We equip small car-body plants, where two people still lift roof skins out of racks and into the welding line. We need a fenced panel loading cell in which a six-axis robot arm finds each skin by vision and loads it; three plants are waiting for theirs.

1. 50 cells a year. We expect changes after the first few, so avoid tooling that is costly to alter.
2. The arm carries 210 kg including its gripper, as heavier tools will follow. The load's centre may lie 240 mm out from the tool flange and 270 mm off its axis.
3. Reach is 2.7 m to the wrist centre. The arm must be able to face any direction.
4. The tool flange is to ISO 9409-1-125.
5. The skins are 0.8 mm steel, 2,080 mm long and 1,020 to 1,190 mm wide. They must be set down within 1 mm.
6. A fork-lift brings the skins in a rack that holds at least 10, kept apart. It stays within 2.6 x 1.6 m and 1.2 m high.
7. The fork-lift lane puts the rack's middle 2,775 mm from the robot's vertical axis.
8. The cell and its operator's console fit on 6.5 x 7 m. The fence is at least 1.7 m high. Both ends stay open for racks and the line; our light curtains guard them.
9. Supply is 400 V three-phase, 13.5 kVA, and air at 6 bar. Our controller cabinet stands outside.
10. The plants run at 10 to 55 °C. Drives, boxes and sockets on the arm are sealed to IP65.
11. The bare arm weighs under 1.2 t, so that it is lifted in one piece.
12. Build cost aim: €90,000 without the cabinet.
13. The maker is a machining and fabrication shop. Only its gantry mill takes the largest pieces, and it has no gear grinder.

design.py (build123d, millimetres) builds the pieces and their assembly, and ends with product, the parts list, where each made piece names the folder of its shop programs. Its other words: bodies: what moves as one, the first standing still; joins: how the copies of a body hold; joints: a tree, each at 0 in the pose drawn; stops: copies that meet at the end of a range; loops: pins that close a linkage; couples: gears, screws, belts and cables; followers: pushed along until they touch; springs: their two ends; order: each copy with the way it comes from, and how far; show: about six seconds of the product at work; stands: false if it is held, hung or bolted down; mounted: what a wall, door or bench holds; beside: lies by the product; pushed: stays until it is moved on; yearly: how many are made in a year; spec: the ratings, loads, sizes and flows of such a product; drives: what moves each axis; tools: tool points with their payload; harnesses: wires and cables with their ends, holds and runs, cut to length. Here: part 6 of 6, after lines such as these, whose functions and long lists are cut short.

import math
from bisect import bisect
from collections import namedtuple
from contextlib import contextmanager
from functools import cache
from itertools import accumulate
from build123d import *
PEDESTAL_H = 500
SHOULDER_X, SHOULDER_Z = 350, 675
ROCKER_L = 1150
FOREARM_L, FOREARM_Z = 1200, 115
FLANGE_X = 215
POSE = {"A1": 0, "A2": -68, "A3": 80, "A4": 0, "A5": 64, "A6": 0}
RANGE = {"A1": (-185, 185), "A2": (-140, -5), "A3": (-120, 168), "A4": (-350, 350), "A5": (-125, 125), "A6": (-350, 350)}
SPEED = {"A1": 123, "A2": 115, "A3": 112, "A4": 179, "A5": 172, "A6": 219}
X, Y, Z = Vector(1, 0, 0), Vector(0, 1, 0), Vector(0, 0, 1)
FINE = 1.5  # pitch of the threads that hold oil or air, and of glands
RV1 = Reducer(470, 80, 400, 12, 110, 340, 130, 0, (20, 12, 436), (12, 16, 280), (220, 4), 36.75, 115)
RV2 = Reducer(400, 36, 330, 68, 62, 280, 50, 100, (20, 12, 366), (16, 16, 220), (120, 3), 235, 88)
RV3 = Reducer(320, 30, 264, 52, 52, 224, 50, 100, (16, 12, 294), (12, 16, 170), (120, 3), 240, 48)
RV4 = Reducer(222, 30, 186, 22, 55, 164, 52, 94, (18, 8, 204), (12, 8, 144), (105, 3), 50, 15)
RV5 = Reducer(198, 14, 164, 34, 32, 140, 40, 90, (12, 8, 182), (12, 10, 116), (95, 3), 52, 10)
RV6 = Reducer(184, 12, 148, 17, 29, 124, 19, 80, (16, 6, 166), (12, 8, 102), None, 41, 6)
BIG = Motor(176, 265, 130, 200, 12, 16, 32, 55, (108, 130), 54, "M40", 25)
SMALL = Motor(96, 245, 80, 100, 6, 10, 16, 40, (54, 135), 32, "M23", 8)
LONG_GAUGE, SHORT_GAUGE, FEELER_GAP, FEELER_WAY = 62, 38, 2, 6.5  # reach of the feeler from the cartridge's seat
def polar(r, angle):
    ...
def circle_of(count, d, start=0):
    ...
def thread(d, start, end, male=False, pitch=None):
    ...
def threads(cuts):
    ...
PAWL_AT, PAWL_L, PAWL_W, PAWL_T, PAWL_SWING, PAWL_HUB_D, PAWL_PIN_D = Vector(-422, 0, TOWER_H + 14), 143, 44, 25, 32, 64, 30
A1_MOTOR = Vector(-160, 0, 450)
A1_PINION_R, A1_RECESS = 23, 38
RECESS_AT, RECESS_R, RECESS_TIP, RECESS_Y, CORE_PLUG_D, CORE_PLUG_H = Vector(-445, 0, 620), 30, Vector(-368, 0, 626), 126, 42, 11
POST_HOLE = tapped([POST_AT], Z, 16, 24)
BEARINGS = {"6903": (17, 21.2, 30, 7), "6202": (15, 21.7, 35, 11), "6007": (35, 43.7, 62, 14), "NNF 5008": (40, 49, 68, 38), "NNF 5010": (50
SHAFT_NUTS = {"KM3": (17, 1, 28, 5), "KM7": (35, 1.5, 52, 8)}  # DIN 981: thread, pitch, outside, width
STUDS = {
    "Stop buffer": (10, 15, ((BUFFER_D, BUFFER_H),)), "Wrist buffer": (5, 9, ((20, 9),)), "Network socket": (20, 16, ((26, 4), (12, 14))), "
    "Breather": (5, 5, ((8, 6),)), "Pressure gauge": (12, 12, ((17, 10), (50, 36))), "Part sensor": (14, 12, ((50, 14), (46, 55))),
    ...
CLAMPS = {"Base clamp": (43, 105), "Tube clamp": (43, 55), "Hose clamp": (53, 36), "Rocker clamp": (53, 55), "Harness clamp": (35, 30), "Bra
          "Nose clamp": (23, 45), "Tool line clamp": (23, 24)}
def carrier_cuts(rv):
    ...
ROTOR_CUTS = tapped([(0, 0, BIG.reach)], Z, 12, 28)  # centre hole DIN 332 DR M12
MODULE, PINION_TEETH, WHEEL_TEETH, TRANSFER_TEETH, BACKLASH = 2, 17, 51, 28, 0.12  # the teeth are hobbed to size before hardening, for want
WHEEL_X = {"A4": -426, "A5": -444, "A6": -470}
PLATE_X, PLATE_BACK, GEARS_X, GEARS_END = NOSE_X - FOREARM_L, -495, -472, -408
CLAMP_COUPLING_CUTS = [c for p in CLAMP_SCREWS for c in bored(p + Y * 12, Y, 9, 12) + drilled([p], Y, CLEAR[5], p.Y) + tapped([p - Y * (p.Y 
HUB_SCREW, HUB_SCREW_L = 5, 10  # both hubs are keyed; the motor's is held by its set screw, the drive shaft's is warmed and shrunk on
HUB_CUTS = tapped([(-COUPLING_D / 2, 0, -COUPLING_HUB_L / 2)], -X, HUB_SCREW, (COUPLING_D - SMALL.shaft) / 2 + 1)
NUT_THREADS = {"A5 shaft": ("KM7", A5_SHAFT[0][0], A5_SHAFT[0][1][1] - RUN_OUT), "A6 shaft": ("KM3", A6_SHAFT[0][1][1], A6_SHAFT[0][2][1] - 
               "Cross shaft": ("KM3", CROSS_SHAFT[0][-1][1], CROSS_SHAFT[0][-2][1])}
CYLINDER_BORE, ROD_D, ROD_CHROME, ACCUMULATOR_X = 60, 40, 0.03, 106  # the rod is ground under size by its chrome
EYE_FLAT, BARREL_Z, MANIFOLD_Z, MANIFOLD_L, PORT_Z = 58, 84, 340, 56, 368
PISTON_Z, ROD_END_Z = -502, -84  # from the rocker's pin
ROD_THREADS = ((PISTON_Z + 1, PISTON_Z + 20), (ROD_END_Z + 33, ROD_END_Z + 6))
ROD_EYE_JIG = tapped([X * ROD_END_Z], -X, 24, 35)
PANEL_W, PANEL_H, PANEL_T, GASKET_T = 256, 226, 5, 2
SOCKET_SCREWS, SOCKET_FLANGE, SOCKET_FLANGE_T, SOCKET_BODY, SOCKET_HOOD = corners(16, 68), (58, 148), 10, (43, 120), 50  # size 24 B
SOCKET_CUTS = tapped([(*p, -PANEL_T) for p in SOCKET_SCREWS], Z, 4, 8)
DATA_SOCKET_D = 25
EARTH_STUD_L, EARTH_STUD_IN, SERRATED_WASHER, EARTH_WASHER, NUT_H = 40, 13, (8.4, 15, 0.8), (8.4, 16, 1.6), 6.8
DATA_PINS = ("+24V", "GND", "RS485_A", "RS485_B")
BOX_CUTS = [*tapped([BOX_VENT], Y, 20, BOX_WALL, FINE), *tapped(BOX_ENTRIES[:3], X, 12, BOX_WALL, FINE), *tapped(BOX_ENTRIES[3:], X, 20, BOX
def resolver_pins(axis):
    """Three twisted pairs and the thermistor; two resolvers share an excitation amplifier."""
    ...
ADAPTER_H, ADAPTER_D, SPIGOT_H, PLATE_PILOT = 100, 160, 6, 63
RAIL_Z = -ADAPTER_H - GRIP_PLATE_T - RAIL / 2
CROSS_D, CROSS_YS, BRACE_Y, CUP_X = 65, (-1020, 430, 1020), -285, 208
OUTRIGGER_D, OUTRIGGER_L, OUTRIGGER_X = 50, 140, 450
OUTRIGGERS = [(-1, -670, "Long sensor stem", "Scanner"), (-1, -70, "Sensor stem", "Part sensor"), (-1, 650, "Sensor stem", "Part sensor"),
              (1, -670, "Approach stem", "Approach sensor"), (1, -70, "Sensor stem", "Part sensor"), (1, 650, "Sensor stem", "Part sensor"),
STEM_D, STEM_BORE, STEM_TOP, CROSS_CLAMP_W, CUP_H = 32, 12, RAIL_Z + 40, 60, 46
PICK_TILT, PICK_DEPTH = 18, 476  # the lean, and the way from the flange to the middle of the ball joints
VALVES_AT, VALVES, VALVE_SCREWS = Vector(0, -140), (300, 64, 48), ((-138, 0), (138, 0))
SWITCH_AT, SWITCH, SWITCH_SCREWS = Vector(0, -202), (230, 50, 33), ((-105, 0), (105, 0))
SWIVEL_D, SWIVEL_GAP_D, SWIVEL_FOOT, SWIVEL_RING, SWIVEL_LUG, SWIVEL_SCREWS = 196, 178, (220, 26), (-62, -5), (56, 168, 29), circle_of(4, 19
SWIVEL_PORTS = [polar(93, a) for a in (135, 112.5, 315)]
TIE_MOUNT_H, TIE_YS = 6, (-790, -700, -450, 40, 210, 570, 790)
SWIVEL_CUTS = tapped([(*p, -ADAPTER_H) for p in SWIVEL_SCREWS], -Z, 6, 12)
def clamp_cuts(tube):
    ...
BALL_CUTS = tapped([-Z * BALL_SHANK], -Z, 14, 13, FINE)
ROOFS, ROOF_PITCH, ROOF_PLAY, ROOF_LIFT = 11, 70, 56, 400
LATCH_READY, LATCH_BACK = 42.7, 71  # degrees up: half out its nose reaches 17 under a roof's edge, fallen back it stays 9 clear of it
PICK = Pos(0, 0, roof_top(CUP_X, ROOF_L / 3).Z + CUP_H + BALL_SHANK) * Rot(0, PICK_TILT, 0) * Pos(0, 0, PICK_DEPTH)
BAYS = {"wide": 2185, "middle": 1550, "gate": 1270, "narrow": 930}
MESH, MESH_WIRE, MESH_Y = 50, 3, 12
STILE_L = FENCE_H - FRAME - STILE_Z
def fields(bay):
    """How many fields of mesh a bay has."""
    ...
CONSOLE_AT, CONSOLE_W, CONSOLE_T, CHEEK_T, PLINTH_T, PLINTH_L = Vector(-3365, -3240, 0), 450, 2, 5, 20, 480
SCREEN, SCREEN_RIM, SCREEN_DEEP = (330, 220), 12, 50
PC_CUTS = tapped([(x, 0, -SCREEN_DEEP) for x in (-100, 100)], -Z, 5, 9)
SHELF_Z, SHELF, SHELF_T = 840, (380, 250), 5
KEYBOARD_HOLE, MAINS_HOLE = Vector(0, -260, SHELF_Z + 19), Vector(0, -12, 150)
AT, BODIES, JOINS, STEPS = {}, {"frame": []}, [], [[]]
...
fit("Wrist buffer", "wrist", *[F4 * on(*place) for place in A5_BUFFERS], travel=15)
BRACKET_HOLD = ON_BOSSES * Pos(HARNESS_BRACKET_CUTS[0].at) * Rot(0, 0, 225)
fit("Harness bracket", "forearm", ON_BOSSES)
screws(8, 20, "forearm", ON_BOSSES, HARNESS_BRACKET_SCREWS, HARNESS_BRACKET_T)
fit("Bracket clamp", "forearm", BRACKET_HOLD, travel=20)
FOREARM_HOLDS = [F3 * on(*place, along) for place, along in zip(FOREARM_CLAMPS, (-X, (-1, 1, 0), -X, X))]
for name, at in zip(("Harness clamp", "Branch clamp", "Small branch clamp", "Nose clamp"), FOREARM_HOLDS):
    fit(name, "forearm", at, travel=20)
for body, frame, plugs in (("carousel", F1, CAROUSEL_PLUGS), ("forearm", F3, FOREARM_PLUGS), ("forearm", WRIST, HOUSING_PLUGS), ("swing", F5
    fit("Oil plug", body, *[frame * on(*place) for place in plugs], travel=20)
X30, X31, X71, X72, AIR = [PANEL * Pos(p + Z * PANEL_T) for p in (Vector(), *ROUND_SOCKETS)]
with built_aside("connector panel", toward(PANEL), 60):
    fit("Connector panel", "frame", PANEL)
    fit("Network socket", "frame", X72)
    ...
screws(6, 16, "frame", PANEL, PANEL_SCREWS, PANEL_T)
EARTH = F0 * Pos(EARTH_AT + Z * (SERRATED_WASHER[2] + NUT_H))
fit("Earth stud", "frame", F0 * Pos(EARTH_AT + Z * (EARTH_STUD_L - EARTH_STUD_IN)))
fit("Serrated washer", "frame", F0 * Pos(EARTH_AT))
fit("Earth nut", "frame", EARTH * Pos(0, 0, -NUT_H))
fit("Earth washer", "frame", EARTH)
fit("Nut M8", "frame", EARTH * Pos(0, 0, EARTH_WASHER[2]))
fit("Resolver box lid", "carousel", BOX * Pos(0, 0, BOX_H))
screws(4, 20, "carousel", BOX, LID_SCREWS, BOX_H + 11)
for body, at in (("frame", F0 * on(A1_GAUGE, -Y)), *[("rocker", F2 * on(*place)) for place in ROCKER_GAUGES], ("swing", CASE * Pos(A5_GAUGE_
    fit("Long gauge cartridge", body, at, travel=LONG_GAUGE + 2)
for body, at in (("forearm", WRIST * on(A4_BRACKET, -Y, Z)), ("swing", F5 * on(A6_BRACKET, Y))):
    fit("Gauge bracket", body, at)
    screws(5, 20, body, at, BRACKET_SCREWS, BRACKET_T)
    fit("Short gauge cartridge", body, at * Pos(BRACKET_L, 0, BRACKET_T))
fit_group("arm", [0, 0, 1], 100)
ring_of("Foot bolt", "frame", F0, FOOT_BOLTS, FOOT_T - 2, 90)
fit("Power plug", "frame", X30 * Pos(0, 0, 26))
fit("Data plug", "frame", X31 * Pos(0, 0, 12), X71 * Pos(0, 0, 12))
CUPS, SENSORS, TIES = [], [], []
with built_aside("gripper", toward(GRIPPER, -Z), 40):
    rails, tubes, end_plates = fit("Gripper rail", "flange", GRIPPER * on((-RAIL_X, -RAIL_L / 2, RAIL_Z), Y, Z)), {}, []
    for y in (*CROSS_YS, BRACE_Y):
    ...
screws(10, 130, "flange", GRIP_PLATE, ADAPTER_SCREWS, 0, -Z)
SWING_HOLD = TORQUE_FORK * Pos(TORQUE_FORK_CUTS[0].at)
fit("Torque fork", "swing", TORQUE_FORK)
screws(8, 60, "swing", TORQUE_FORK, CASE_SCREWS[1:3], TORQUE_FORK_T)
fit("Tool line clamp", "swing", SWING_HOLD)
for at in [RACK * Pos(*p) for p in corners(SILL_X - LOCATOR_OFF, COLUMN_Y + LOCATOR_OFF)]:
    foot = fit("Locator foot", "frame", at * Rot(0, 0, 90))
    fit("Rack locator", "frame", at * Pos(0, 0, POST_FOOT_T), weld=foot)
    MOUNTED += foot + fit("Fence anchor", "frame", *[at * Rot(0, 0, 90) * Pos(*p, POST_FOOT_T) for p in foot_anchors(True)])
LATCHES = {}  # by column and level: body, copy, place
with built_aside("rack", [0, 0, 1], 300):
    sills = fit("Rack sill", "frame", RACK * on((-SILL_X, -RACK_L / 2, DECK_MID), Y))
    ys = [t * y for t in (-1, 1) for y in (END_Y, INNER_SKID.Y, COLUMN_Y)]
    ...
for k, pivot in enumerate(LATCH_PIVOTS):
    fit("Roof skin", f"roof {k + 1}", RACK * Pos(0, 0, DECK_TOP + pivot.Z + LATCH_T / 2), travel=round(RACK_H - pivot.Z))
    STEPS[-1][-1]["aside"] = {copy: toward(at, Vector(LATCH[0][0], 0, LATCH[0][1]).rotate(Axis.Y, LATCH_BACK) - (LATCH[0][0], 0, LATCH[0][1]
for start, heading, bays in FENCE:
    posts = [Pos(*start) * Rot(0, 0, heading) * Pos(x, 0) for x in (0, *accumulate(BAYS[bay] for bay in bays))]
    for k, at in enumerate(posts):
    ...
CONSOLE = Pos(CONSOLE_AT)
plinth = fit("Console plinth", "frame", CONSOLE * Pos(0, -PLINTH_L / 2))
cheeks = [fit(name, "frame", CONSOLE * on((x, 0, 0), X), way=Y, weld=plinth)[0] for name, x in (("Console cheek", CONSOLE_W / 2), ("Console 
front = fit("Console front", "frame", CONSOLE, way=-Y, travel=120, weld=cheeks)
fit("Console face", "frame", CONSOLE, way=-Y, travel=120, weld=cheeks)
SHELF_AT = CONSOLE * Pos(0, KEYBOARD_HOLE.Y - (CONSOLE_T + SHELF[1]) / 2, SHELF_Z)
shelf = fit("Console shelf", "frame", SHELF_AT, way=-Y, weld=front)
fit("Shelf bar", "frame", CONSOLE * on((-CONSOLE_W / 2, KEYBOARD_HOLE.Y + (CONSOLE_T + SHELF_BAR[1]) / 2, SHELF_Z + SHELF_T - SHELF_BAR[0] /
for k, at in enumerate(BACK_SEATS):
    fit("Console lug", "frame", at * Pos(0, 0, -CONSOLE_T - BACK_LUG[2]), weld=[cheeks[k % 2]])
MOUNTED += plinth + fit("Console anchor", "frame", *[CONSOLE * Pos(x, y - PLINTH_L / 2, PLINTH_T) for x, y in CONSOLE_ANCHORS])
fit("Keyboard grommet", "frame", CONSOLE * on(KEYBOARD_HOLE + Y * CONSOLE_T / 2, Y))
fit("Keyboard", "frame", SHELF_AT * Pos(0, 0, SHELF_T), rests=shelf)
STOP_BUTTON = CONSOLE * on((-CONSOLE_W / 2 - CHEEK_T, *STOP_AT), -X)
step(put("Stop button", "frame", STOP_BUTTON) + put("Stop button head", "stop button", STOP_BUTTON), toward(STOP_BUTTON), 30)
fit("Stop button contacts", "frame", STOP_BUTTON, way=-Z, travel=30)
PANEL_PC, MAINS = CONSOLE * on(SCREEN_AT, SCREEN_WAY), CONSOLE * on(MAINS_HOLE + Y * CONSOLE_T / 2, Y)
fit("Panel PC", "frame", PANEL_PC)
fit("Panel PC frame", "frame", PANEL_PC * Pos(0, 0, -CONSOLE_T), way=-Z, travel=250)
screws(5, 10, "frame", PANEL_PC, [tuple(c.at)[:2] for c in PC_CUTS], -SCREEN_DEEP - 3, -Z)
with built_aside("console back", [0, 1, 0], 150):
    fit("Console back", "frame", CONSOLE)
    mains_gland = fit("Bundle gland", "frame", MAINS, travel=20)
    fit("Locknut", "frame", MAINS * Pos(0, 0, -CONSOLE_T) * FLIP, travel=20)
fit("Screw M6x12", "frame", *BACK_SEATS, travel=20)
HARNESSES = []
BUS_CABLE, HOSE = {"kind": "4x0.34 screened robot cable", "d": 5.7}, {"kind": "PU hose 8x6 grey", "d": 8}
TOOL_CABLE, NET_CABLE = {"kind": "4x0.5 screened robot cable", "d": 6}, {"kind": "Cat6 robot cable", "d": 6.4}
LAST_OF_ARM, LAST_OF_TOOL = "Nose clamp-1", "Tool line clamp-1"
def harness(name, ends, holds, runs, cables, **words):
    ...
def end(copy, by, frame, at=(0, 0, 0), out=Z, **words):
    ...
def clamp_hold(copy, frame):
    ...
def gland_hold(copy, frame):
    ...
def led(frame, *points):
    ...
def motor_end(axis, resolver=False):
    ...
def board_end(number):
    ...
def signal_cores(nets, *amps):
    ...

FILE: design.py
def resolver_cable(number):
    return {"kind": "8x0.14 screened robot cable", "d": 5.4, "from": f"j{number + 1}", "to": f"r{number}", "cores": signal_cores(resolver_pins(number), 0.06, 0.001)}


# Places of U, V, W, earth, brake plus and brake minus in a motor's power plug: M40 has them in this order; in the six-pole M23, place 3 is the leading earth contact
MOTOR_PINS = {"M40": "123456", "M23": "126345"}


def motor_cores(number):
    """X30's contacts 1 to 12 bear 40 A, and take the phases and earths of A1 to A3, a module each. Contacts 13 to 36 bear 16 A: each module takes a wrist motor with its brake, and a main motor's brake."""
    module = (number - 1) % 3
    large, small = range(1 + 4 * module, 5 + 4 * module), range(13 + 8 * module, 21 + 8 * module)
    amps, size, pins = (25, "10 mm2", [*large, *small[6:]]) if number < 4 else (8, "1.5 mm2", small)
    cores = (("U", f"brown {size}", amps), ("V", f"black {size}", amps), ("W", f"grey {size}", amps), ("PE", f"green-yellow {size}", 0), ("BRAKE+", "red 0.5 mm2", 0.9), ("BRAKE-", "blue 0.5 mm2", 0.9))
    places = MOTOR_PINS[(BIG if number < 4 else SMALL).power]
    return [["PE" if net == "PE" else f"M{number}_{net}", str(pins[k]), places[k], colour, load] for k, (net, colour, load) in enumerate(cores)]


def motor_cables(number):
    """A main motor's phases run singly, each in its own screen, so that they bear the twist of A1 and the bends of A2 and A3."""
    cores = motor_cores(number)
    if number > 3:
        return [{"kind": "6x1.5 screened robot cable", "d": 9.5, "from": "x30 small", "to": f"m{number}", "cores": cores}]
    kinds = [*[("1x10 screened robot cable", 8, [core]) for core in cores[:3]], ("1x10 robot cable", 6.5, cores[3:4]), ("2x0.5 screened robot cable", 5, cores[4:])]
    return [{"kind": kind, "d": d, "from": "x30" if len(some) == 1 else "x30 small", "to": f"m{number}", "cores": some} for kind, d, some in kinds]


def sensor_cores(signal):
    """IEC 60947-5-2 on M8: 24 V on pin 1, 0 V on 3, the signal on 4."""
    return [["TOOL_24V", "1", "1", "brown", 0.02], ["TOOL_0V", "3", "3", "blue", 0.02], [signal, "4", "4", "black", 0.01]]


TOOL_CORES = [["TOOL_24V", "1", "1", "brown", 1.8], ["TOOL_BUS_A", "2", "2", "white", 0.03], ["TOOL_0V", "3", "3", "blue", 1.8], ["TOOL_BUS_B", "4", "4", "black", 0.03]]  # M12, A-coded
DATA_CORES = signal_cores(DATA_PINS, 0.3, 0.03)
LUG_PORTS = [(x, SWIVEL_LUG[1] - 13, SWIVEL_RING[1] - 1) for x in (-18, 0, 18)]
OVER_A3 = led(F3, (115, 148, 115), (0, 150, 135), (-160, 135, 70))
# The tool's three lines part between two clamps on the forearm, so that the length which wears at the wrist is changed by itself
TOOL_LINES = {"rings": "M12 4", "union": "fitting", "link": "M12 8"}
PARTING = FOREARM_HOLDS[3] * Pos(-100, 0, CLAMPS["Nose clamp"][1])


def parting(way, other):
    return {f"{name} joint": {"by": by, "at": point(PARTING, (0, *p)), "out": toward(PARTING, way), "body": "forearm", "mates": f"{other}.{name} joint"} for (name, by), p in zip(TOOL_LINES.items(), circle_of(3, 21, 150))}


harness(
    "Arm",
    {"x30": end("Connector panel-1", "heavy-duty 36", X30, (0, -18, -SOCKET_HOOD), -Z, drawn="Power socket-1", amps=40, mm2=10, keyed="modules in one frame"),
     "x30 small": end("Connector panel-1", "heavy-duty 36", X30, (0, 18, -SOCKET_HOOD), -Z, drawn="Power socket-1", amps=16, mm2=4, keyed="modules in one frame"),
     "x31": end("Connector panel-1", "M23 6", X31, -Z * 16, -Z, drawn="Data socket-1", keyed="coded insert N"),
     "x71": end("Connector panel-1", "M23 6", X71, -Z * 16, -Z, drawn="Data socket-2", keyed="coded insert S"),
     "x72": end("Network socket-1", "M12 8", X72, -Z * 16, -Z), "air": end("Air inlet-1", "fitting", AIR, -Z * 16, -Z),
     **parting(-X, "Wrist hose"),
     **{f"m{k}": motor_end(f"A{k}") for k in range(1, 7)}, **{f"r{k}": motor_end(f"A{k}", True) for k in range(3, 7)}, **{f"j{k}": board_end(k) for k in (1, 4, 5, 6, 7)}},
    {"base": clamp_hold("Base clamp-1", BASE_HOLD), "tube": clamp_hold("Tube clamp-1", TUBE_HOLD),
     "tub": clamp_hold("Harness clamp-1", TUB_HOLD), **{f"ring{k}": clamp_hold(f"Hose clamp-{k}", at) for k, at in enumerate(RING_HOLDS, 1)}, "rocker": clamp_hold("Rocker clamp-1", ROCKER_HOLD),
     "forearm": clamp_hold("Harness clamp-2", FOREARM_HOLDS[0]), "left": clamp_hold("Branch clamp-1", FOREARM_HOLDS[1]), "top": clamp_hold("Small branch clamp-1", FOREARM_HOLDS[2]),
     "bracket": clamp_hold("Bracket clamp-1", BRACKET_HOLD),
     "data": gland_hold(box_glands[2], BOX_GLANDS[2]), "resolvers": gland_hold(box_glands[3], BOX_GLANDS[3])},
    # The tails let the panel come 100 mm off. Across A1 the bundle lies loose in a coil round the axis, and twists over that whole length
    [*[{"via": [name, 450, *led(F0, (-290, 20, z), (-190, -80, z - 10)), "base"], "cover": "ties"} for name, z in (("x30", 130), ("x30 small", 95))],
     ["x31", 520, *led(F0, (-260, 70, 140), (-160, -60, 130)), "base"], ["x71", 520, *led(F0, (-260, 70, 80), (-160, -60, 80)), "base"],
     ["x72", 440, *led(F0, (-290, -30, 175), (-180, -110, 140)), "base"], ["air", 480, *led(F0, (-300, -30, 40), (-190, -120, 50)), "base"],
     {"via": ["base", 1560, *led(F0, (70, -215, 65), (195, -130, 36), (232, 15, 32), (170, 150, 32), (45, 190, 42), (-40, 115, 90), (-10, 18, 190), (0, 0, 330)), "tube"], "cover": "braid"},
     {"via": ["tube", 610, *led(F1, (55, 25, 645), (150, 70, 610), (150, 115, 505), (40, 130, 480)), "m1"], "cover": "braid"},
     {"via": ["tube", 350, *led(F1, (50, 5, 640), (150, 35, 660)), "m2"], "cover": "braid"},
     ["tube", 400, *led(F1, (-5, 0, 690), (-70, -6, 745)), "data", 86, "j1"],
     {"via": ["tube", 335, *led(F1, (-15, -45, 650), (-100, -115, 665)), "tub", 420, *led(F1, (-120, -135, 690), (-90, -100, 745), (-170, -50, 755)), "resolvers"], "cover": "ties"},
     ["resolvers", 98, "j4"], ["resolvers", 98, "j5"], ["resolvers", 127, "j6"], ["resolvers", 127, "j7"],
     {"via": ["tub", 570, *led(F1, (-300, -80, 570), (-350, 0, 505), (-335, 5, 415), (-280, -70, 375)), "ring1"], "cover": "braid"},
     {"via": ["ring1", 169, "ring2", 840, *led(F1, (150, -300, 375), (310, -240, 470)), "rocker"], "cover": "conduit 40"},
     {"via": ["rocker", 1820, *led(F2, (300, -225, 0), (700, -240, 0), (1020, -228, 0), (1150, -302, 0)), *led(F3, (90, -385, 25), (260, -290, 45), (350, -160, 54)), "forearm"], "cover": "braid"},
     {"via": ["forearm", 455, *led(F3, (525, -115, 25), (520, -60, -25), (430, -35, -25), (330, 0, -22)), "left"], "cover": "braid"},
     {"via": ["forearm", 830, *led(F3, (530, -135, 90), (540, -110, 190), (460, -75, 232), (200, -80, 232)), "top"], "cover": "braid"},
     {"via": ["left", 245, "m3"], "cover": "braid"}, ["left", 270, "r3"],
     {"via": ["left", 160, *led(F3, (245, 100, -12), (225, 134, 10)), "bracket"], "cover": "braid"}, ["bracket", 580, *OVER_A3, "m4"], ["bracket", 595, *OVER_A3, "r4"],
     ["top", 260, "m5"], ["top", 258, "r5"], ["top", 335, *led(F3, (-190, -120, 150)), "m6"], ["top", 310, *led(F3, (-190, -120, 150)), "r6"],
     *[["forearm", length, f"{name} joint"] for name, length in zip(TOOL_LINES, (92, 130, 92))]],
    [*[cable for k in range(1, 7) for cable in motor_cables(k)], *[resolver_cable(k) for k in range(3, 7)],
     BUS_CABLE | {"from": "x31", "to": "j1", "cores": DATA_CORES}, TOOL_CABLE | {"from": "x71", "to": "rings joint", "cores": TOOL_CORES},
     NET_CABLE | {"from": "x72", "to": "link joint"}, HOSE | {"from": "air", "to": "union joint"}],
    after=LAST_OF_ARM)
harness(
    "Wrist hose",
    parting(X, "Arm") | {name: end("Swivel ring-1", by, GRIPPER, port) for (name, by), port in zip(TOOL_LINES.items(), LUG_PORTS)},
    {"nose": clamp_hold("Nose clamp-1", FOREARM_HOLDS[3]), "swing": clamp_hold("Tool line clamp-1", SWING_HOLD)},
    [*[[f"{name} joint", length, "nose"] for name, length in zip(TOOL_LINES, (62, 104, 63))],
     {"via": ["nose", 1300, *led(F3, (850, -220, 20), (1020, -270, 20), (1170, -200, 160)), "swing"], "cover": "grey conduit 17"},
     ["swing", 100, "rings"], ["swing", 140, "union"], ["swing", 97, "link"]],
    [cable | {"from": f"{name} joint", "to": name} for name, cable in zip(TOOL_LINES, (TOOL_CABLE | {"cores": TOOL_CORES}, HOSE, NET_CABLE))],
    after=LAST_OF_TOOL)
for k, length, way in ((1, 560, [(-125, 115, 530), (-190, 120, 530), (-235, 115, 620), (-195, 100, 725), (-215, 55, 748)]), (2, 650, [(170, 80, 660), (50, 70, 640), (-40, 35, 735)])):
    harness(f"A{k} resolver", {f"r{k}": motor_end(f"A{k}", True), f"j{k + 1}": board_end(k + 1)}, {"gland": gland_hold(box_glands[k - 1], BOX_GLANDS[k - 1])},
            [[f"r{k}", length, *led(F1, *way), "gland", 86, f"j{k + 1}"]], [resolver_cable(k)], after=LAST_OF_ARM)

# The connecting cables and the air line go on to the controller and the mains, outside the cell. The motor cable and its plug are named by their twelve largest cores and contacts
for name, start, frame, (reach, drop), length, cable in (
        ("Motor cable", end("Power socket-1", "heavy-duty 36", X30, Z * 106, drawn="Power plug-1", amps=40, mm2=10), X30, (320, 200), 332,
         {"kind": "36x10 screened cable", "d": 34, "cores": [[net, pin, pin, *rest] for k in range(1, 7) for net, pin, _, *rest in motor_cores(k)]}),
        ("Data cable", end("Data socket-1", "M23 6", X31, Z * 76, drawn="Data plug-1", keyed="coded insert N"), X31, (190, 90), 165, BUS_CABLE | {"cores": DATA_CORES}),
        ("Tool cable", end("Data socket-2", "M23 6", X71, Z * 76, drawn="Data plug-2", keyed="coded insert S"), X71, (190, 90), 165, TOOL_CABLE | {"cores": TOOL_CORES}),
        ("Network cable", end("Network socket-1", "M12 8", X72, Z * 14), X72, (200, 110), 210, {"kind": "Cat6", "d": 6.4}),
        ("Air line", end("Air inlet-1", "fitting", AIR, Z * 24), AIR, (180, 70), 190, HOSE)):
    harness(name, {"robot": start, "cut": {"by": "open", "at": point(frame, (0, drop, reach)), "out": [0, 0, 1]}}, {}, [["robot", length, "cut"]], [cable | {"from": "robot", "to": "cut"}])
harness("Earth lead", {"robot": end("Earth stud-1", "ring M8", EARTH, out=-X, row=toward(EARTH)), "cut": {"by": "open", "at": point(EARTH, (-210, 0, -150)), "out": [0, 0, 1]}}, {},
        [["robot", 290, "cut"]], [], wires=[["PE", "robot.1", "cut.1", "16 mm2 green-yellow"]])

# Gripper: from the swivel to the valve block and the switch; from their ends hoses and leads are tied along the rails, and dip under the cross tubes
for name, by, port, length, cable in zip(("Valve lead", "Valve hose"), ("M12 4", "fitting"), SWIVEL_PORTS, (275, 285), (TOOL_CABLE | {"cores": TOOL_CORES}, HOSE)):
    harness(name, {"swivel": end("Swivel rotor-1", by, GRIPPER, (*port, -ADAPTER_H), -Z), "valves": end("Valve block-1", by, VALVE_BLOCK, (port[0], 15, 0), -Z)}, {},
            [["swivel", length, "valves"]], [cable | {"from": "swivel", "to": "valves"}])
harness("Switch link", {"swivel": end("Swivel rotor-1", "M12 8", GRIPPER, (*SWIVEL_PORTS[2], -ADAPTER_H), -Z), "switch": end("Ethernet switch-1", "M12 8", NET_SWITCH, (66, 0, 0), -Z, keyed="numbered sleeve")}, {},
        [["swivel", 205, "switch"]], [NET_CABLE | {"from": "swivel", "to": "switch"}])
harness("Switch lead", {"valves": end("Valve block-1", "M8 3", VALVE_BLOCK, (20, 15, 0), -Z, keyed="numbered sleeve"), "switch": end("Ethernet switch-1", "M12 4", NET_SWITCH, (20, 0, 0), -Z, keyed="numbered sleeve")}, {},
        [["valves", 115, "switch"]], [{"kind": "2x0.34 cable", "d": 4.4, "from": "valves", "to": "switch", "cores": [["TOOL_24V", "1", "1", "brown", 1.25], ["TOOL_0V", "3", "3", "blue", 1.25]]}])
for k, side in enumerate((-1, 1)):
    ends, cables, ports = {}, [], [Vector(side * VALVES[0] / 2, y, 13) for y in (-20, 0, 20)]
    for j, port in enumerate(ports):
        ends |= {f"v{j}": end("Valve block-1", "fitting", VALVE_BLOCK, port, X * side), f"cup{j}": end(f"Hose fitting-{2 * j + k + 1}", "fitting", CUPS[2 * j + k], Z * 16)}
        cables.append(HOSE | {"from": f"v{j}", "to": f"cup{j}"})
    for j, (sensor, at) in enumerate(placed for placed, (s, *_) in zip(SENSORS, OUTRIGGERS) if s == side):
        if sensor.startswith("Scanner"):
            ends |= {f"in{j}": end("Ethernet switch-1", "M12 8", NET_SWITCH, (side * SWITCH[0] / 2, 0, SWITCH[2] / 2), X * side, keyed="numbered sleeve"),
                     f"s{j}": end(sensor, "M12 8", at, (side * 28, 0, -30), X * side)}
            lead = NET_CABLE | {"amps": 0.25}
        else:
            ends |= {f"in{j}": end("Valve block-1", "M8 3", VALVE_BLOCK, ports[j] + Z * 23, X * side, keyed="numbered sleeve"), f"s{j}": end(sensor, "lead", at, (side * 23, 0, -30), X * side)}
            lead = {"kind": "3x0.25 screened cable grey", "d": 4.6, "cores": sensor_cores(f"PART{3 * k + j + 1}")}
        cables.append(lead | {"from": f"in{j}", "to": f"s{j}"})
    ties = {f"t{j}": {"tie": mount, "at": point(at, Z * (TIE_MOUNT_H + r)), "along": toward(at, Y)} for j, ((mount, at), r) in enumerate(zip(TIES[k], (4.5, 4.5, 7, 9, 9, 7.5, 7)))}
    dip = [point(GRIPPER, (side * 250, y, RAIL_Z - 58)) for y in (BRACE_Y, CROSS_YS[1])]
    under = [point(GRIPPER, (side * 280, y, RAIL_Z - low)) for y, low in ((-660, 90), (-120, 62), (660, 64), (920, 62))]
    over = [point(GRIPPER, (side * 225, y, RAIL_Z + 110)) for y in (-870, 290, 870)]
    for name, runs in (("near", [["v0", 380, dip[0], "t2"], ["in0", (355, 375)[k], dip[0], "t2"], ["t2", (375, 420)[k], under[0], "s0"], ["t2", 252, "t1", 91, "t0", 275, over[0], "cup0"]]),
                       ("middle", [["in1", 300, under[1], "s1"]]),
                       ("far", [["v1", 235, "t3"], ["v2", 215, "t3"], ["in2", 205, "t3"], ["t3", 172, "t4", 260, over[1], "cup1"], ["t4", 395, dip[1], "t5", 300, under[2], "s2"],
                                ["t5", 222, "t6", 275, over[2], "cup2"], *[["in3", 310, point(GRIPPER, (215, -130, RAIL_Z - 35)), "t3"], ["t6", 270, under[3], "s3"]] * (side > 0)])):
        used = {stop for run in runs for stop in run if isinstance(stop, str)}
        harness(f"Gripper {'front' if side < 0 else 'rear'} {name}", *[{key: value for key, value in among.items() if key in used} for among in (ends, ties)], runs, [c for c in cables if c["from"] in used])

# Console
STOP_CORES = signal_cores(("STOP_A1", "STOP_A2", "STOP_B1", "STOP_B2"), 0.01, 0.01)
PC_PORTS = [(x, SCREEN_RIM - SCREEN[1] / 2, -35) for x in (-40, 0, 40)]
harness("Console supply",
        {"power": end("Panel PC-1", "pluggable 5.08 3", PANEL_PC, PC_PORTS[0], -Y, row=toward(PANEL_PC, X), fitted_in_place=True),
         "net": end("Panel PC-1", "RJ45", PANEL_PC, PC_PORTS[1], -Y, row=toward(PANEL_PC, X), fitted_in_place=True),
         "stop": end("Stop button contacts-1", "M12 4", STOP_BUTTON, -Z * 47, -Z, fitted_in_place=True), "cut": {"by": "open", "at": point(CONSOLE, (-300, 80, 8)), "out": [1, 0, 0]}},
        {"gland": gland_hold(*mains_gland, MAINS) | {"after": "@console back"}, "split": {"at": point(CONSOLE, (-20, -235, 1110)), "along": [0, 0, 1]}},
        [["cut", 400, "gland"], {"via": ["gland", 1085, *led(CONSOLE, (0, -150, 260)), "split"], "cover": "ties"}, ["split", 250, "power"], ["split", 240, "net"], ["split", 290, "stop"]],
        [{"kind": "3x0.75 cable", "d": 6.4, "from": "cut", "to": "power", "cores": [["PC_24V", "1", "1", "brown", 1.7], ["PC_0V", "2", "2", "blue", 1.7], ["PE", "3", "3", "green-yellow", 0]]},
         {"kind": "Cat6", "d": 6.4, "from": "cut", "to": "net"},
         BUS_CABLE | {"from": "cut", "to": "stop", "cores": [[net, str(k + 4), *rest] for k, (net, _, *rest) in enumerate(STOP_CORES)]}],
        after="Panel PC frame-1")
harness("Keyboard lead", {"keys": end("Keyboard-1", "lead", SHELF_AT, (0, SHELF[1] / 2 - 5, KEYBOARD_HOLE.Z - SHELF_Z), Y), "usb": end("Panel PC-1", "USB-A", PANEL_PC, PC_PORTS[2], -Y, row=toward(PANEL_PC, X))},
        {}, [["keys", 540, *led(CONSOLE, (10, -205, 910), (30, -230, 1120)), "usb"]], [{"kind": "USB cable", "d": 4, "from": "keys", "to": "usb", "amps": 0.1}], after="Panel PC frame-1")

# ---------------------------------------------------------------- Product
IRON, A356, STEEL, S355, WEAR_STEEL, ALU = "ductile iron", "aluminium A356", "mild steel S235", "structural steel S355", "wear steel 450 HB", "aluminium 6061-T6"
GEAR_STEEL, ALLOY, C45, SHEET_STEEL, EPDM = "case-hardening steel 16MnCr5", "alloy steel 42CrMo4", "steel C45", "steel DC01", "rubber EPDM"
ORANGE, BLACK, DARK, GREY, PALE, YELLOW = "#e8730c paint", "#161616 paint", "#3c3c3e paint", "#77787b paint", "#d4d4d6 paint", "#d3cf2e paint"
MADE = [
    (IRON, BLACK, "Base"), (IRON, ORANGE, "Carousel, Rocker, Wrist body, Swing housing"), (A356, ORANGE, "Forearm, Wrist cap"),
    (ALU, ORANGE, "Input housing, Bearing plate, Gear case, Wrist cover, Hatch cover"),
    (GEAR_STEEL, "steel", "A4 pinion shaft, A5 pinion shaft, A6 pinion shaft, A4 wheel, A5 wheel, A6 wheel, Transfer gear, Idler gear, Idler pin, A5 shaft, A6 shaft, Bearing cartridge"),
    (ALLOY, "steel", "Cross shaft, Tail pin, Pawl pin"), (ALLOY, "blackened steel", "Tool flange, Heel pin, Heel bush"), (ALLOY, "chrome", "Piston rod"),
    (C45, "steel", "Neck bush"), (S355, "steel", "Cable tube, Drive shaft, Shaft stub, Front stub, Small spacer, Large spacer, Eye spacer"), (SHEET_STEEL, "steel", "Cartridge shim"),
    (STEEL, "zinc steel", "Clamp post, Gauge bracket"), (STEEL, DARK, "Stop cover"), (EPDM, "black rubber", "Panel gasket"), (IRON, "steel", "Piston"), (IRON, BLACK, "Cylinder gland"),
    (S355, BLACK, "Cylinder eye, Rod eye, Cylinder end, Barrel, Manifold, Fork frame, Stop pawl"), (WEAR_STEEL, BLACK, "Stop dog"), (STEEL, BLACK, "Connector panel, Eye lid, Pin washer, Torque fork, Harness bracket"),
    ("FR4", "green plastic", "Resolver board"), (STEEL, PALE, "Floor plate, Pedestal tube, Top plate"),
    (ALU, "aluminium", "Gripper adapter, Gripper plate, Bridge plate, Gripper rail, Rail sleeve, Joint plate, Cross tube, Tube saddle, Outrigger, Sensor stem, Long sensor stem, Approach stem"), (ALU, DARK, "Cup stem, Short cup stem"),
    (STEEL, DARK, "Rack sill, Rack beam, Rack post, Rack strut, Rack side rail, Rack guide, Rack end wing, Rack side wing, Rack label plate, Rack skid, Rack locator, Locator foot"),
    (STEEL, YELLOW, "Fence post, Post sleeve, Fence stile, Stile sleeve, Wide fence rail, Middle fence rail, Gate fence rail, Narrow fence rail, End foot, Middle foot"),
    (STEEL, BLACK, "Console plinth, Console cheek, Console button cheek, Console shelf, Shelf bar, Console lug"), (SHEET_STEEL, BLACK, "Console front, Console back"), (SHEET_STEEL, "#a9aaad paint", "Console face"),
]
PIECES = {name: {"folder": name.lower().replace(" ", "_"), "material": material, "finish": finish} for material, finish, names in MADE for name in names.split(", ")}
PIECES["Locator foot"]["folder"] = PIECES["Middle foot"]["folder"]
PIECES["Carousel"]["threads"] = threads(POST_HOLE)
PIECES["Clamp post"]["threads"] = [thread(16, -Z * 4, -Z * 21, True)]
PIECES["Piston"]["threads"] = [thread(24, Z * PISTON_Z, Z * (PISTON_Z + 24))]
PIECES["Piston rod"]["threads"] = [thread(24, Z * a, Z * b, True) for a, b in ROD_THREADS]
PIECES["Rod eye"]["threads"] = threads(ROD_EYE_JIG)
for name, (nut, a, b) in NUT_THREADS.items():
    PIECES[name]["threads"] = [thread(SHAFT_NUTS[nut][0], Z * a, Z * b, True, SHAFT_NUTS[nut][1])]


def buy(name, what, finish="steel", material="steel", grams=None, **words):
    PIECES[name] = {"bought": what, "finish": finish, "material": material, **({"grams": round(grams)} if grams else {}), **words}


def stud(d, length, pitch=None):
    return [thread(d, (0, 0, 0), (0, 0, -length), True, pitch)]


REDUCERS = dict(zip(POSE, (RV1, RV2, RV3, RV4, RV5, RV6)))
# At 85% efficiency the motors give 6510 / 6990 / 7140 / 1400 / 1460 / 1150 N m without end, and 2.5 times that at their peak; the controller holds them to the reducers' ratings
TORQUE = {"A1": (6300, 15000), "A2": (7000, 17500), "A3": (5500, 12500), "A4": (1380, 3300), "A5": (1380, 3300), "A6": (860, 2100)}  # N m at the joint, rated and peak
for axis, rv in REDUCERS.items():
    unit = f"{axis} cycloidal reducer, {TORQUE[axis][0]} N m, ratio {rv.ratio:g}, with angular-contact main bearings"
    buy(f"{axis} reducer case", unit, GREY if axis == "A4" else "blackened steel", grams=280 * rv.kg)
    buy(f"{axis} reducer carrier", unit, "blackened steel", grams=410 * rv.kg, threads=threads(carrier_cuts(rv)))
    buy(f"{axis} cycloid disc", unit, grams=88 * rv.kg)
    buy(f"{axis} eccentric", unit, grams=18 * rv.kg)
    buy(f"{axis} main bearing", unit, grams=22 * rv.kg)
    buy(f"{axis} lip seal", unit, "black rubber", "rubber FKM", 2 * rv.kg)
    buy(f"{axis} input gear" if axis in INPUT_GEARS else f"{axis} input shaft", unit)
buy("A1 centre gear", PIECES["A1 reducer case"]["bought"])
for size, m, unit in (("Main", BIG, "AC servo motor 400 V 6.5 kW at 3000 rpm, 35 N m standing, 88 N m peak, 4500 rpm at most, with FKM shaft seal, resolver and 24 V holding brake 60 N m"),
                      ("Wrist", SMALL, "AC servo motor 400 V 2.8 kW at 3000 rpm, 11 N m standing, 28 N m peak, 4500 rpm at most, with resolver and 24 V holding brake 14 N m")):
    for part, finish, material, share in (("housing", GREY, "aluminium", 200), ("stator", "copper", "steel", 370), ("rotor", "steel", "steel", 280), ("bearing", "steel", "steel", 10),
                                          ("brake", "blackened steel", "steel", 100), ("resolver", "steel", "steel", 16), ("socket", DARK, "zinc", 7)):
        buy(f"{size} motor {part}", unit, finish, material, share * m.kg)
buy("Main motor power socket", PIECES["Main motor socket"]["bought"], DARK, "zinc", 380)

buy("Main motor seal", PIECES["Main motor socket"]["bought"], "black rubber", "rubber FKM")
PIECES["Main motor rotor"]["threads"] = threads(ROTOR_CUTS)
for size, (bore, _, outside, width) in BEARINGS.items():
    for ring in ("inner", "outer"):
        buy(f"{size} {ring} ring", "BEARING 6903" if size == "6903" else f"{'sealed roller' if ' ' in size else 'ball'} bearing {size}, {bore} x {outside} x {width}")
for name in AT:
    if name.startswith("Screw M"):
        PIECES[name] = {"bought": name.replace("Screw", "ISO4762"), "finish": "blackened steel"}
    elif name.startswith("Seal ring"):
        PIECES[name] = {"bought": name.replace("Seal ring", "ORING")}
for name, what in {"Foot bolt": "ISO4017 M24x65", "Nut M8": "ISO7040 M8", "Foot pin": "ISO2338 20x50", "Housing pin": "ISO2338 8x20", "Heel screw with thread lock": "ISO4762 M6x20",
                   "Earth stud": f"ISO4026 M8x{EARTH_STUD_L}", "Earth nut": "ISO4032 M8", "Earth washer": "ISO7089 M8", "Panel spacer": "ISO7089 M6",
                   "Pin screw with thread lock": "ISO4762 M12x25", "Gear screw with thread lock": "ISO4762 M12x25", "Hub screw": f"ISO4026 M{HUB_SCREW}x{HUB_SCREW_L}", "Gland seal": "ORING 59x3"}.items():
    PIECES[name] = {"bought": what}
for name, what, finish, material, grams, pitch in (
        ("Stop buffer", "stop buffer 50 x 25, hard polyurethane on a steel plate, stud M10 with thread lock", "black rubber", "TPU", 105, None), ("Wrist buffer", "stop buffer 20 x 9, polyurethane, stud M5 with thread sealant", "black rubber", "TPU", 6, None),
        ("Network socket", "M12 X-coded panel feed-through M20 x 1.5, Cat6, IP67", "chrome", "zinc", 45, FINE), ("Box vent", "pressure equalising vent M20 x 1.5, IP68", "black plastic", "PA6", 6, FINE),
        ("Pressure gauge", "pressure gauge 50 mm, 0 to 400 bar, back entry M12 x 1.5 with seal", "chrome", "stainless steel 304", 140, FINE), ("Part sensor", "optical part-present sensor 46 mm, 24 V 0.5 W, with lead", DARK, "aluminium", 160, FINE),
        ("Approach sensor", "inductive proximity sensor, 65 mm head, range 40 mm, 24 V 0.5 W, with lead", GREY, "aluminium", 340, FINE),
        ("Hose fitting", "push-in fitting M14 x 1.5 with seal, 8 mm tube", "chrome", "brass", 20, FINE), ("Cable gland", "EMC cable gland M12 x 1.5 with screen contact", "chrome", "brass", 16, FINE),
        ("Bundle gland", "EMC cable gland M20 x 1.5 with multiple insert and screen contacts", "chrome", "brass", 40, FINE),
        ("Stem plug", "knurled blanking plug M14 x 1.5", "black plastic", "PA6", 3, FINE), ("Air inlet", "push-in bulkhead fitting M20 x 1.5, 8 mm tube", "chrome", "brass", 45, FINE),
        ("Breather", "sintered bronze breather M5", "brass", "brass", 2, None)):
    buy(name, what, finish, material, grams, threads=stud(*STUDS[name][:2], pitch))
for name, (bore, high) in CLAMPS.items():
    buy(name, f"split cable clamp {bore} mm on a {high} mm post, steel stud M8 with thread lock", "black plastic", "PA6-GF30", threads=stud(8, 10))
for bay in BAYS:
    buy(f"{bay.capitalize()} mesh", f"welded wire mesh {MESH} x {MESH} x {MESH_WIRE}, {fields(bay)[1]:g} x {STILE_L}", YELLOW, STEEL)
buy("Data socket", "M23 data connector, potted rear-mounting socket M25 x 1.5 with seal, and plug, IP67", "chrome", "zinc", 50, threads=[thread(DATA_SOCKET_D, -Z * PANEL_T, Z * 6, True, FINE)])
buy("Socket nut", "locknut M25 x 1.5", "chrome", "brass", threads=[thread(DATA_SOCKET_D, (0, 0, 0), (0, 0, 4), pitch=FINE)])
buy("Serrated washer", "serrated contact washer DIN 6798 A 8.4", "zinc steel")
buy("Data plug", PIECES["Data socket"]["bought"], BLACK, "zinc", 90)
buy("Power socket", "heavy-duty motor connector 24 B, three modules of 4 x 40 A for 10 mm2 and three of 8 x 16 A for 0.5 to 4 mm2, 690 V, potted rear-mounting socket with seal and latched hood, IP65",
    BLACK, "aluminium", 620, threads=threads(SOCKET_CUTS))
buy("Power plug", PIECES["Power socket"]["bought"], BLACK, "aluminium", 540)
for name, reach in (("Long", LONG_GAUGE), ("Short", SHORT_GAUGE)):
    buy(f"{name} gauge cartridge", f"gauge cartridge for mastering, M8, with sprung feeler {reach} mm and cap", threads=stud(8, 8))
buy("Locknut", "gland locknut M20 x 1.5", "chrome", "brass", threads=[thread(20, (0, 0, 0), (0, 0, 4), pitch=FINE)])
buy("Key", "parallel key DIN 6885 A 5 x 5 x 14")
buy("Long key", "parallel key DIN 6885 A 5 x 5 x 22")
for ring in ("inner", "outer"):
    buy(f"30203 {ring} ring", "tapered roller bearing 30203, 17 x 40 x 13.25")
for size, (d, pitch, _, width) in SHAFT_NUTS.items():
    buy(f"Shaft nut {size}", f"slotted shaft nut DIN 981 {size}, M{d} x {pitch:g}, with thread lock", threads=[thread(d, (0, 0, 0), (0, 0, width), pitch=pitch)])
buy("Coupling hub", "backlash-free jaw coupling size 19, hubs with bore 16, keyway and set screw thread, 21 N m, 42 N m peak", "aluminium", "aluminium", threads=threads(HUB_CUTS))
buy("Coupling spider", PIECES["Coupling hub"]["bought"], "red plastic", "polyurethane")
buy("Clamp coupling", "rigid slit clamp coupling 16 x 34 x 50 with keyway, for four screws M5", "blackened steel", threads=threads(CLAMP_COUPLING_CUTS))
buy("Wave washer", "wave spring washer for a 30 mm bearing, 25 x 29.7, 3 high when free, 60 N at 1.5", material="spring steel")
buy("Needle bearing", "needle roller and cage K 20 x 24 x 13")
buy("Journal bearing", "drawn-cup needle roller bearing HK 4512, 45 x 52 x 12")
buy("Snap ring", "internal snap ring SB 35, 1.5 thick, for a groove 36.2 x 1.6", material="spring steel", flexible=True)
buy("Support washer", "shim washer DIN 988 15 x 21 x 2, chosen for the mitre gears' backlash")
for name, size in (("Foot diamond pin", "20 x 50"), ("Housing diamond pin", "8 x 20"), ("Tool pin", "10 x 24"), ("Plate pin", "10 x 22")):
    buy(name, f"hardened diamond locating pin {size}")
buy("Thrust washer", "hardened thrust washer 20 x 35 x 1")
buy("Large mitre gear", "hardened mitre gear, module 2.5, 30 teeth")
buy("Small mitre gear", "hardened mitre gear, module 2.5, 20 teeth")
buy("Tube seal", "rotary shaft seal 100 x 120 x 12, FKM", "black rubber", "rubber FKM")
buy("Journal seal", "rotary shaft seal G 45 x 52 x 4, NBR", "black rubber", "rubber NBR")
buy("Cover seal", "O-ring 142 x 2, NBR", "black rubber", "rubber NBR")
buy("Sealing cap", "bore sealing cap 19 x 6, NBR on steel", "black rubber", "rubber NBR")
buy("Core plug", f"cup core plug DIN 443, {CORE_PLUG_D} mm", "blackened steel")
buy("Hatch grommet", "rubber grommet for an 84 mm hole, 84 x 72, 3 mm panel", "black rubber", "rubber NBR")
buy("Keyboard grommet", "rubber grommet for a 20 mm hole, 20 x 15, 2 mm panel", "black rubber", "rubber")
buy("Pinion seal", "rotary shaft seal 16 x 24 x 7, FKM", "black rubber", "rubber FKM")
buy("Rod seal", "hydraulic rod seal 40 x 50 x 7, polyurethane U-cup, 400 bar", "black rubber", "TPU")
buy("Rod wiper", "hydraulic rod wiper ISO 6195 A 40 x 48 x 5, polyurethane", "black rubber", "TPU")
buy("Piston seal", "hydraulic piston seal ISO 7425-1 60 x 49 x 4.2, polyurethane slide ring on an NBR energiser, 400 bar", "black rubber", "TPU")
buy("Guide band", "piston guide tape 6 x 1.5, bronze-filled PTFE, cut on the slant from the roll", "brown plastic", "PTFE", flexible=True)
buy("Rod guide band", "rod guide tape 15 x 2.5, bronze-filled PTFE, cut on the slant from the roll", "brown plastic", "PTFE")
buy("Oil plug", "magnetic taper plug DIN 906 M12 x 1.5 with thread sealant", "zinc steel", threads=stud(12, 8, FINE))
buy("Filling valve", "oil filling valve M16 x 1.5, 400 bar, with seal and cap", "zinc steel", threads=stud(16, 11, FINE))
buy("Rupture disc", "reverse-buckling rupture disc plug M16 x 1.5, 350 bar, with seal", "zinc steel", threads=stud(16, 11, FINE))
buy("Accumulator", "diaphragm accumulator 0.95 litre, 350 bar, nitrogen at 140 bar, port M20 x 1.5 with seal", DARK, threads=stud(20, 14, FINE))
buy("Bellows", "rod bellows 58 / 40 mm, 100 over the folds, 90 to 340 long, with band clamps", "black rubber", "rubber NBR")
buy("Resolver box", "die-cast aluminium box 164 x 150 x 100, IP66", GREY, "aluminium", threads=threads(BOX_CUTS))
buy("Resolver box lid", PIECES["Resolver box"]["bought"], GREY, "aluminium")
buy("Pedestal anchor", "resin anchor M20 with nut", "zinc steel")
buy("Console anchor", "wedge anchor M20 with nut", "zinc steel")
buy("Fence anchor", "wedge anchor M10 with nut", "zinc steel")
for kind, tube in (("Cup", CROSS_D), ("Sensor", OUTRIGGER_D)):
    buy(f"{kind} clamp", f"split tube cross clamp {tube} / {STEM_D}", "aluminium", "aluminium", threads=threads(clamp_cuts(tube)))
    buy(f"{kind} clamp cap", PIECES[f"{kind} clamp"]["bought"], "aluminium", "aluminium")
buy("Suction cup", "bellows suction cup 60 mm, NBR, stud M14 x 1.5", "black rubber", "rubber NBR", threads=[thread(14, (0, 0, 0), (0, 0, 12), True, FINE)])
buy("Cup joint", "lockable ball joint for a suction cup, 25 degrees each way, sealed air way, M14 x 1.5", DARK, "aluminium", threads=[thread(14, (0, 0, 0), (0, 0, 12), True, FINE)])
buy("Cup joint ball", PIECES["Cup joint"]["bought"], DARK, "aluminium", threads=threads(BALL_CUTS))
buy("Scanner", "structured-light 3D camera, Gigabit Ethernet with PoE, 12 W", ORANGE, "aluminium", 1300, threads=stud(14, 12, FINE))
buy("Valve block", "valve block with six vacuum ejectors, vacuum switches and fieldbus node, 24 V 10 W", GREY, "aluminium", 1600)
buy("Ethernet switch", "Gigabit Ethernet switch with two PoE ports, IP67, M12, 24 V 30 W", GREY, "aluminium", 560)
buy("Swivel rotor", "rotary feed-through, 160 bore, one air way, four slip rings 24 V 2 A and a Gigabit Ethernet channel", "aluminium", "aluminium", 2200, threads=threads(SWIVEL_CUTS))
buy("Swivel ring", PIECES["Swivel rotor"]["bought"], DARK, "aluminium", 1100)
buy("Tie mount", "adhesive cable tie mount 28 x 28", "grey plastic", "PA6")
buy("Outrigger cap", "round tube plug 50 mm", "grey plastic", "LDPE")
buy("Rail cap", "end plug for octagonal section 80", "black plastic", "LDPE")
buy("Rack cap", "tube plug 50 x 50 x 3", "black plastic", "LDPE")
buy("Rack guide cap", "tube plug 60 x 60 x 3", "black plastic", "LDPE")
buy("Post cap", "tube plug 50 x 50", "#d3cf2e plastic", "LDPE")
buy("Roof skin", "pressed car roof skin", "#e3e3e5 paint", SHEET_STEEL, prop=True)
buy("Stacking column", "stacking column with 11 counterweighted latches at 70 mm pitch, each set by the one below", DARK, STEEL)
buy("Stacking latch", PIECES["Stacking column"]["bought"], "black plastic", "PA6-GF30")
buy("Panel PC", "panel PC 12 inch with keys and clamping frame, 24 V 40 W", GREY, "aluminium", 3000, threads=threads(PC_CUTS))
buy("Panel PC frame", PIECES["Panel PC"]["bought"], "aluminium", "aluminium")
buy("Stop button", "emergency stop button 22 mm, 40 mm head, twist release, 2 NC, M12 socket", "#d3cf2e plastic", "PA6", 14, threads=stud(22, 13, FINE))
buy("Stop button head", PIECES["Stop button"]["bought"], "red plastic", "PA6", 14)
buy("Stop button contacts", PIECES["Stop button"]["bought"], "grey plastic", "PA6", 32, threads=[thread(22, -Z * CHEEK_T, -Z * 14, pitch=FINE)])
buy("Keyboard", "stainless keyboard with touch pad and USB lead", "stainless steel 304", "stainless steel 304", 2000)


def hinge(name, on_body, moves, frame, way=Z, **words):
    return {"name": name, "type": "hinge", "on": on_body, "moves": moves, "at": point(frame), "axis": toward(frame, way), **words}


def couple(follows, drive, ratio, follower, driver, **words):
    return {"follows": follows, "drive": drive, "ratio": ratio, "between": [follower, driver], **words}


LINKS = ("frame", "carousel", "rocker", "forearm", "wrist", "swing", "flange")
AXES = dict(zip(POSE, ((F0 * R1, -Z), (F2 * R2, -Z), (F3 * R3, -Z), (F4 * R4, Z), (F4 * R5, -Z), (F5 * R6, Z))))
SPUR = -WHEEL_TEETH / PINION_TEETH
JOINTS = [
    *[hinge(axis, *LINKS[k:k + 2], *AXES[axis], range=[end - POSE[axis] for end in RANGE[axis]]) for k, axis in enumerate(POSE)],
    *[hinge(f"{axis} rotor", "carousel" if axis < "A3" else "forearm", f"{axis} rotor", at) for axis, at in MOTORS.items()],
    *[hinge(f"{axis} pinion", "forearm", f"{axis} pinion", at * Pos(0, 0, GEARS_X)) for axis, at in PINION.items()],
    *[hinge(name, body, name, at, way) for name, body, at, way in (
        ("A1 centre gear", "carousel", F1 * R1, Z), ("A4 input", "forearm", F4 * R4, Z), ("A5 shaft", "forearm", WRIST, Z), ("A6 shaft", "forearm", WRIST, Z), ("A5 input", "swing", A5_IN, -Z),
        *[(name, "swing", at, -Z) for name, at in (*CROSS.items(), ("idler", IDLER))], ("A6 input", "swing", A6_IN, Z))],
    hinge("cylinder", "carousel", "cylinder", EYE_AT, range=[-21, 7]),
    {**hinge("piston", "cylinder", "piston", CYLINDER, range=[-28, 192]), "type": "slide"},
    hinge("pawl", "frame", "pawl", PAWL, range=[-PAWL_SWING, PAWL_SWING]),
    {**hinge("stop button", "frame", "stop button", STOP_BUTTON, -Z, range=[0, 5]), "type": "slide"},
]
# The rack is full: the top roof lifts right out, and each lower one only until it is under the latches above it
JOINTS += [{**hinge(f"roof {k}", "frame", f"roof {k}", at, range=[0, ROOF_LIFT if k == ROOFS else ROOF_PLAY], loose=True), "type": "slide"} for k, at in enumerate(AT["Roof skin"], 1)]
# A latch goes through its whole swing when the latch below has fallen back; in its last degrees down, its tail sets the latch above half out
JOINTS += [hinge(body, "frame", body, at, Y, range=[0, LATCH_BACK], holds_by="load",
                 after={other: LATCH_READY if j == k + 1 else LATCH_BACK for (i, j), (other, *_) in LATCHES.items() if i == c and j != k}) for (c, k), (body, _, at) in LATCHES.items()]
COUPLES = [
    couple("A1 centre gear", "A1", RV1.ratio, "A1 centre gear-1", "A1 reducer carrier-1", unit=True),
    couple("A1 rotor", "A1 centre gear", 1 + A1_MOTOR.X / A1_PINION_R, "A1 input gear-1", "A1 centre gear-1", unit=True),
    couple("A2 rotor", "A2", -RV2.ratio, "A2 input gear-1", "A2 reducer carrier-1", unit=True),
    couple("A3 rotor", "A3", RV3.ratio, "A3 input gear-1", "A3 reducer carrier-1", unit=True),
    couple("A4 input", "A4", RV4.ratio, "A4 input shaft-1", "A4 reducer carrier-1", unit=True),
    couple("A5 input", "A5", -RV5.ratio - 1, "A5 input shaft-1", "A5 reducer carrier-1", unit=True),
    couple("A5 shaft", "A5 input", RV5.ratio / (RV5.ratio + 1), "Large mitre gear-1", "Large mitre gear-2"),
    couple("A6 input", "A6", RV6.ratio, "A6 input shaft-1", "A6 reducer carrier-1", unit=True),
    couple("second cross shaft", "A6 input", 1, "Small mitre gear-3", "Small mitre gear-4"),
    couple("idler", "second cross shaft", -1, "Idler gear-1", "Transfer gear-2"),
    couple("first cross shaft", "idler", -1, "Transfer gear-1", "Idler gear-1"),
    couple("A6 shaft", "first cross shaft", -1, "Small mitre gear-1", "Small mitre gear-2"),
    *[couple(f"{axis} pinion", shaft, SPUR, f"{axis} pinion shaft-1", f"{axis} wheel-1") for axis, shaft in zip(WHEEL_X, ("A4 input", "A5 shaft", "A6 shaft"))],
    *[couple(f"{axis} rotor", f"{axis} pinion", 1, f"Coupling hub-{2 * k + 2}", f"Coupling spider-{k + 1}") for k, axis in enumerate(WHEEL_X)],
]
DRIVES = [{"joint": axis, "by": [f"{'Main' if k < 3 else 'Wrist'} motor {part}-{k % 3 + 1}" for part in ("stator", "rotor")], "rated": TORQUE[axis][0], "peak": TORQUE[axis][1],
           "speed": SPEED[axis], "brake": True, **({"with": f"A{k}"} if k > 3 else {})} for k, axis in enumerate(POSE)]


def tool_down(reach, high, turned=0, spun_by=0, tilt=0):
    """The joints' moves that hold the flange at a reach from A1 and a height above the floor, level or leaning outward by tilt."""
    up, back = polar(FLANGE_X, tilt)
    x, z, fore = reach - back - SHOULDER_X, high + up - PEDESTAL_H - SHOULDER_Z, math.hypot(FOREARM_L, FOREARM_Z)
    bend = math.acos((x * x + z * z - ROCKER_L ** 2 - fore ** 2) / (2 * ROCKER_L * fore))
    a2 = -math.degrees(math.atan2(z, x) + math.atan2(fore * math.sin(bend), ROCKER_L + fore * math.cos(bend)))
    a3 = math.degrees(bend + math.atan2(FOREARM_Z, FOREARM_L))
    return {axis: round(angle - POSE[axis], 2) for axis, angle in zip(POSE, (turned, a2, a3, 0, 90 - tilt - a2 - a3, spun_by))}


SWING_REACH, SWING_H, LIFT = 1200, 1900, 200
PICK_AT = (AT["Roof skin"][-1] * PICK).position


def over_rack(lift):
    return tool_down(-PICK_AT.X, PICK_AT.Z + lift, tilt=PICK_TILT)


def with_roof(lift):
    """The top roof hangs on the cups; its latches follow it up until they stand half out."""
    return over_rack(lift) | {f"roof {ROOFS}": lift} | {body: LATCH_READY * (lift > 0) for (_, k), (body, *_) in LATCHES.items() if k == ROOFS - 1}

product = {
    "name": "Six-axis industrial robot arm, 210 kg, in a fenced panel loading cell",
    "yearly": 50,
    "pieces": PIECES,
    "bodies": BODIES,
    "joins": JOINS,
    "joints": JOINTS,
    "couples": COUPLES,
    "loops": [{"between": ["piston", "rocker"], "at": point(ROD_AT), "axis": toward(F2, Y)}],
    "followers": [{"joint": "pawl", "between": ["Stop pawl-1", "Stop dog-1"], "pushed": True}],
    "stops": [{"joint": "pawl", "at": end, "between": ["Stop pawl-1", buffer]} for end, buffer in zip((PAWL_SWING, -PAWL_SWING), pawl_buffers)],
    "springs": [{"copy": "Bellows-1", "from": ["cylinder", point(CYLINDER, Z * BELLOWS_Z)], "to": ["piston", point(CYLINDER, Z * (BELLOWS_Z + BELLOWS_L))]}],
    "drives": DRIVES,
    # The 210 kg include the gripper, and may lie 240 out from the flange and 270 off its axis; listed at the flange's middle
    "tools": [{"on": "Tool flange-1", "at": point(GRIPPER), "payload_kg": 210}],
    "harnesses": HARNESSES,
    "order": STEPS[0],
    "show": [{"move": move, "seconds": seconds} for move, seconds in (
        (over_rack(LIFT), 0.7), (over_rack(LIFT / 2), 0.2), (over_rack(0), 0.3), *[(with_roof(k * LIFT / 2), 0.3) for k in (1, 2, 1, 0)],
        (over_rack(LIFT / 2), 0.2), (over_rack(LIFT), 0.2), (tool_down(SWING_REACH, SWING_H), 0.9),
        (tool_down(SWING_REACH, SWING_H, 180), 1.6), (tool_down(2350, 1500, 180, 90) | {"A4": 35}, 0.8), (tool_down(SWING_REACH, SWING_H, 180), 0.7), (tool_down(SWING_REACH, SWING_H), 1.5),
        (dict.fromkeys(POSE, 0), 0.5))],
    "stands": False,
    "mounted": MOUNTED,
    # The rack stands on the floor on its own skids, over its locators, and a fork-lift changes it
    "beside": [copy for copy in BODIES["frame"] if copy.startswith(("Rack", "Stacking", "Roof")) and "locator" not in copy],
    # Mass: the arm's 1070 kg, and an estimate for pedestal, gripper, rack, fence and console. Supply and sealing are those of the arm's gears, motors, box and sockets; its cable ways are open and drain
    "spec": {"grams": 1070000 + 1050000, "volts": 400, "watts": 13500, "ip": 65, "celsius": [10, 55], "mates": [["Tool flange-1", "PCD 125"]],
             "loads": [{"in": "Barrel-1", "bar": 350}],
             "flows": [{"of": "oil", "bar": 300, "in": point(CYLINDER, (ACCUMULATOR_X, 0, MANIFOLD_Z + 22)), "out": point(CYLINDER, (0, (CYLINDER_BORE + ROD_D) / 4, MANIFOLD_Z)), "bore": 8},
                       {"of": "air", "bar": 0.8, "in": point(AT["Suction cup"][0], -Z * 10), "out": point(CUPS[0], Z * 12), "bore": 5}]},  # a vacuum, 0.8 bar below the room's air
}
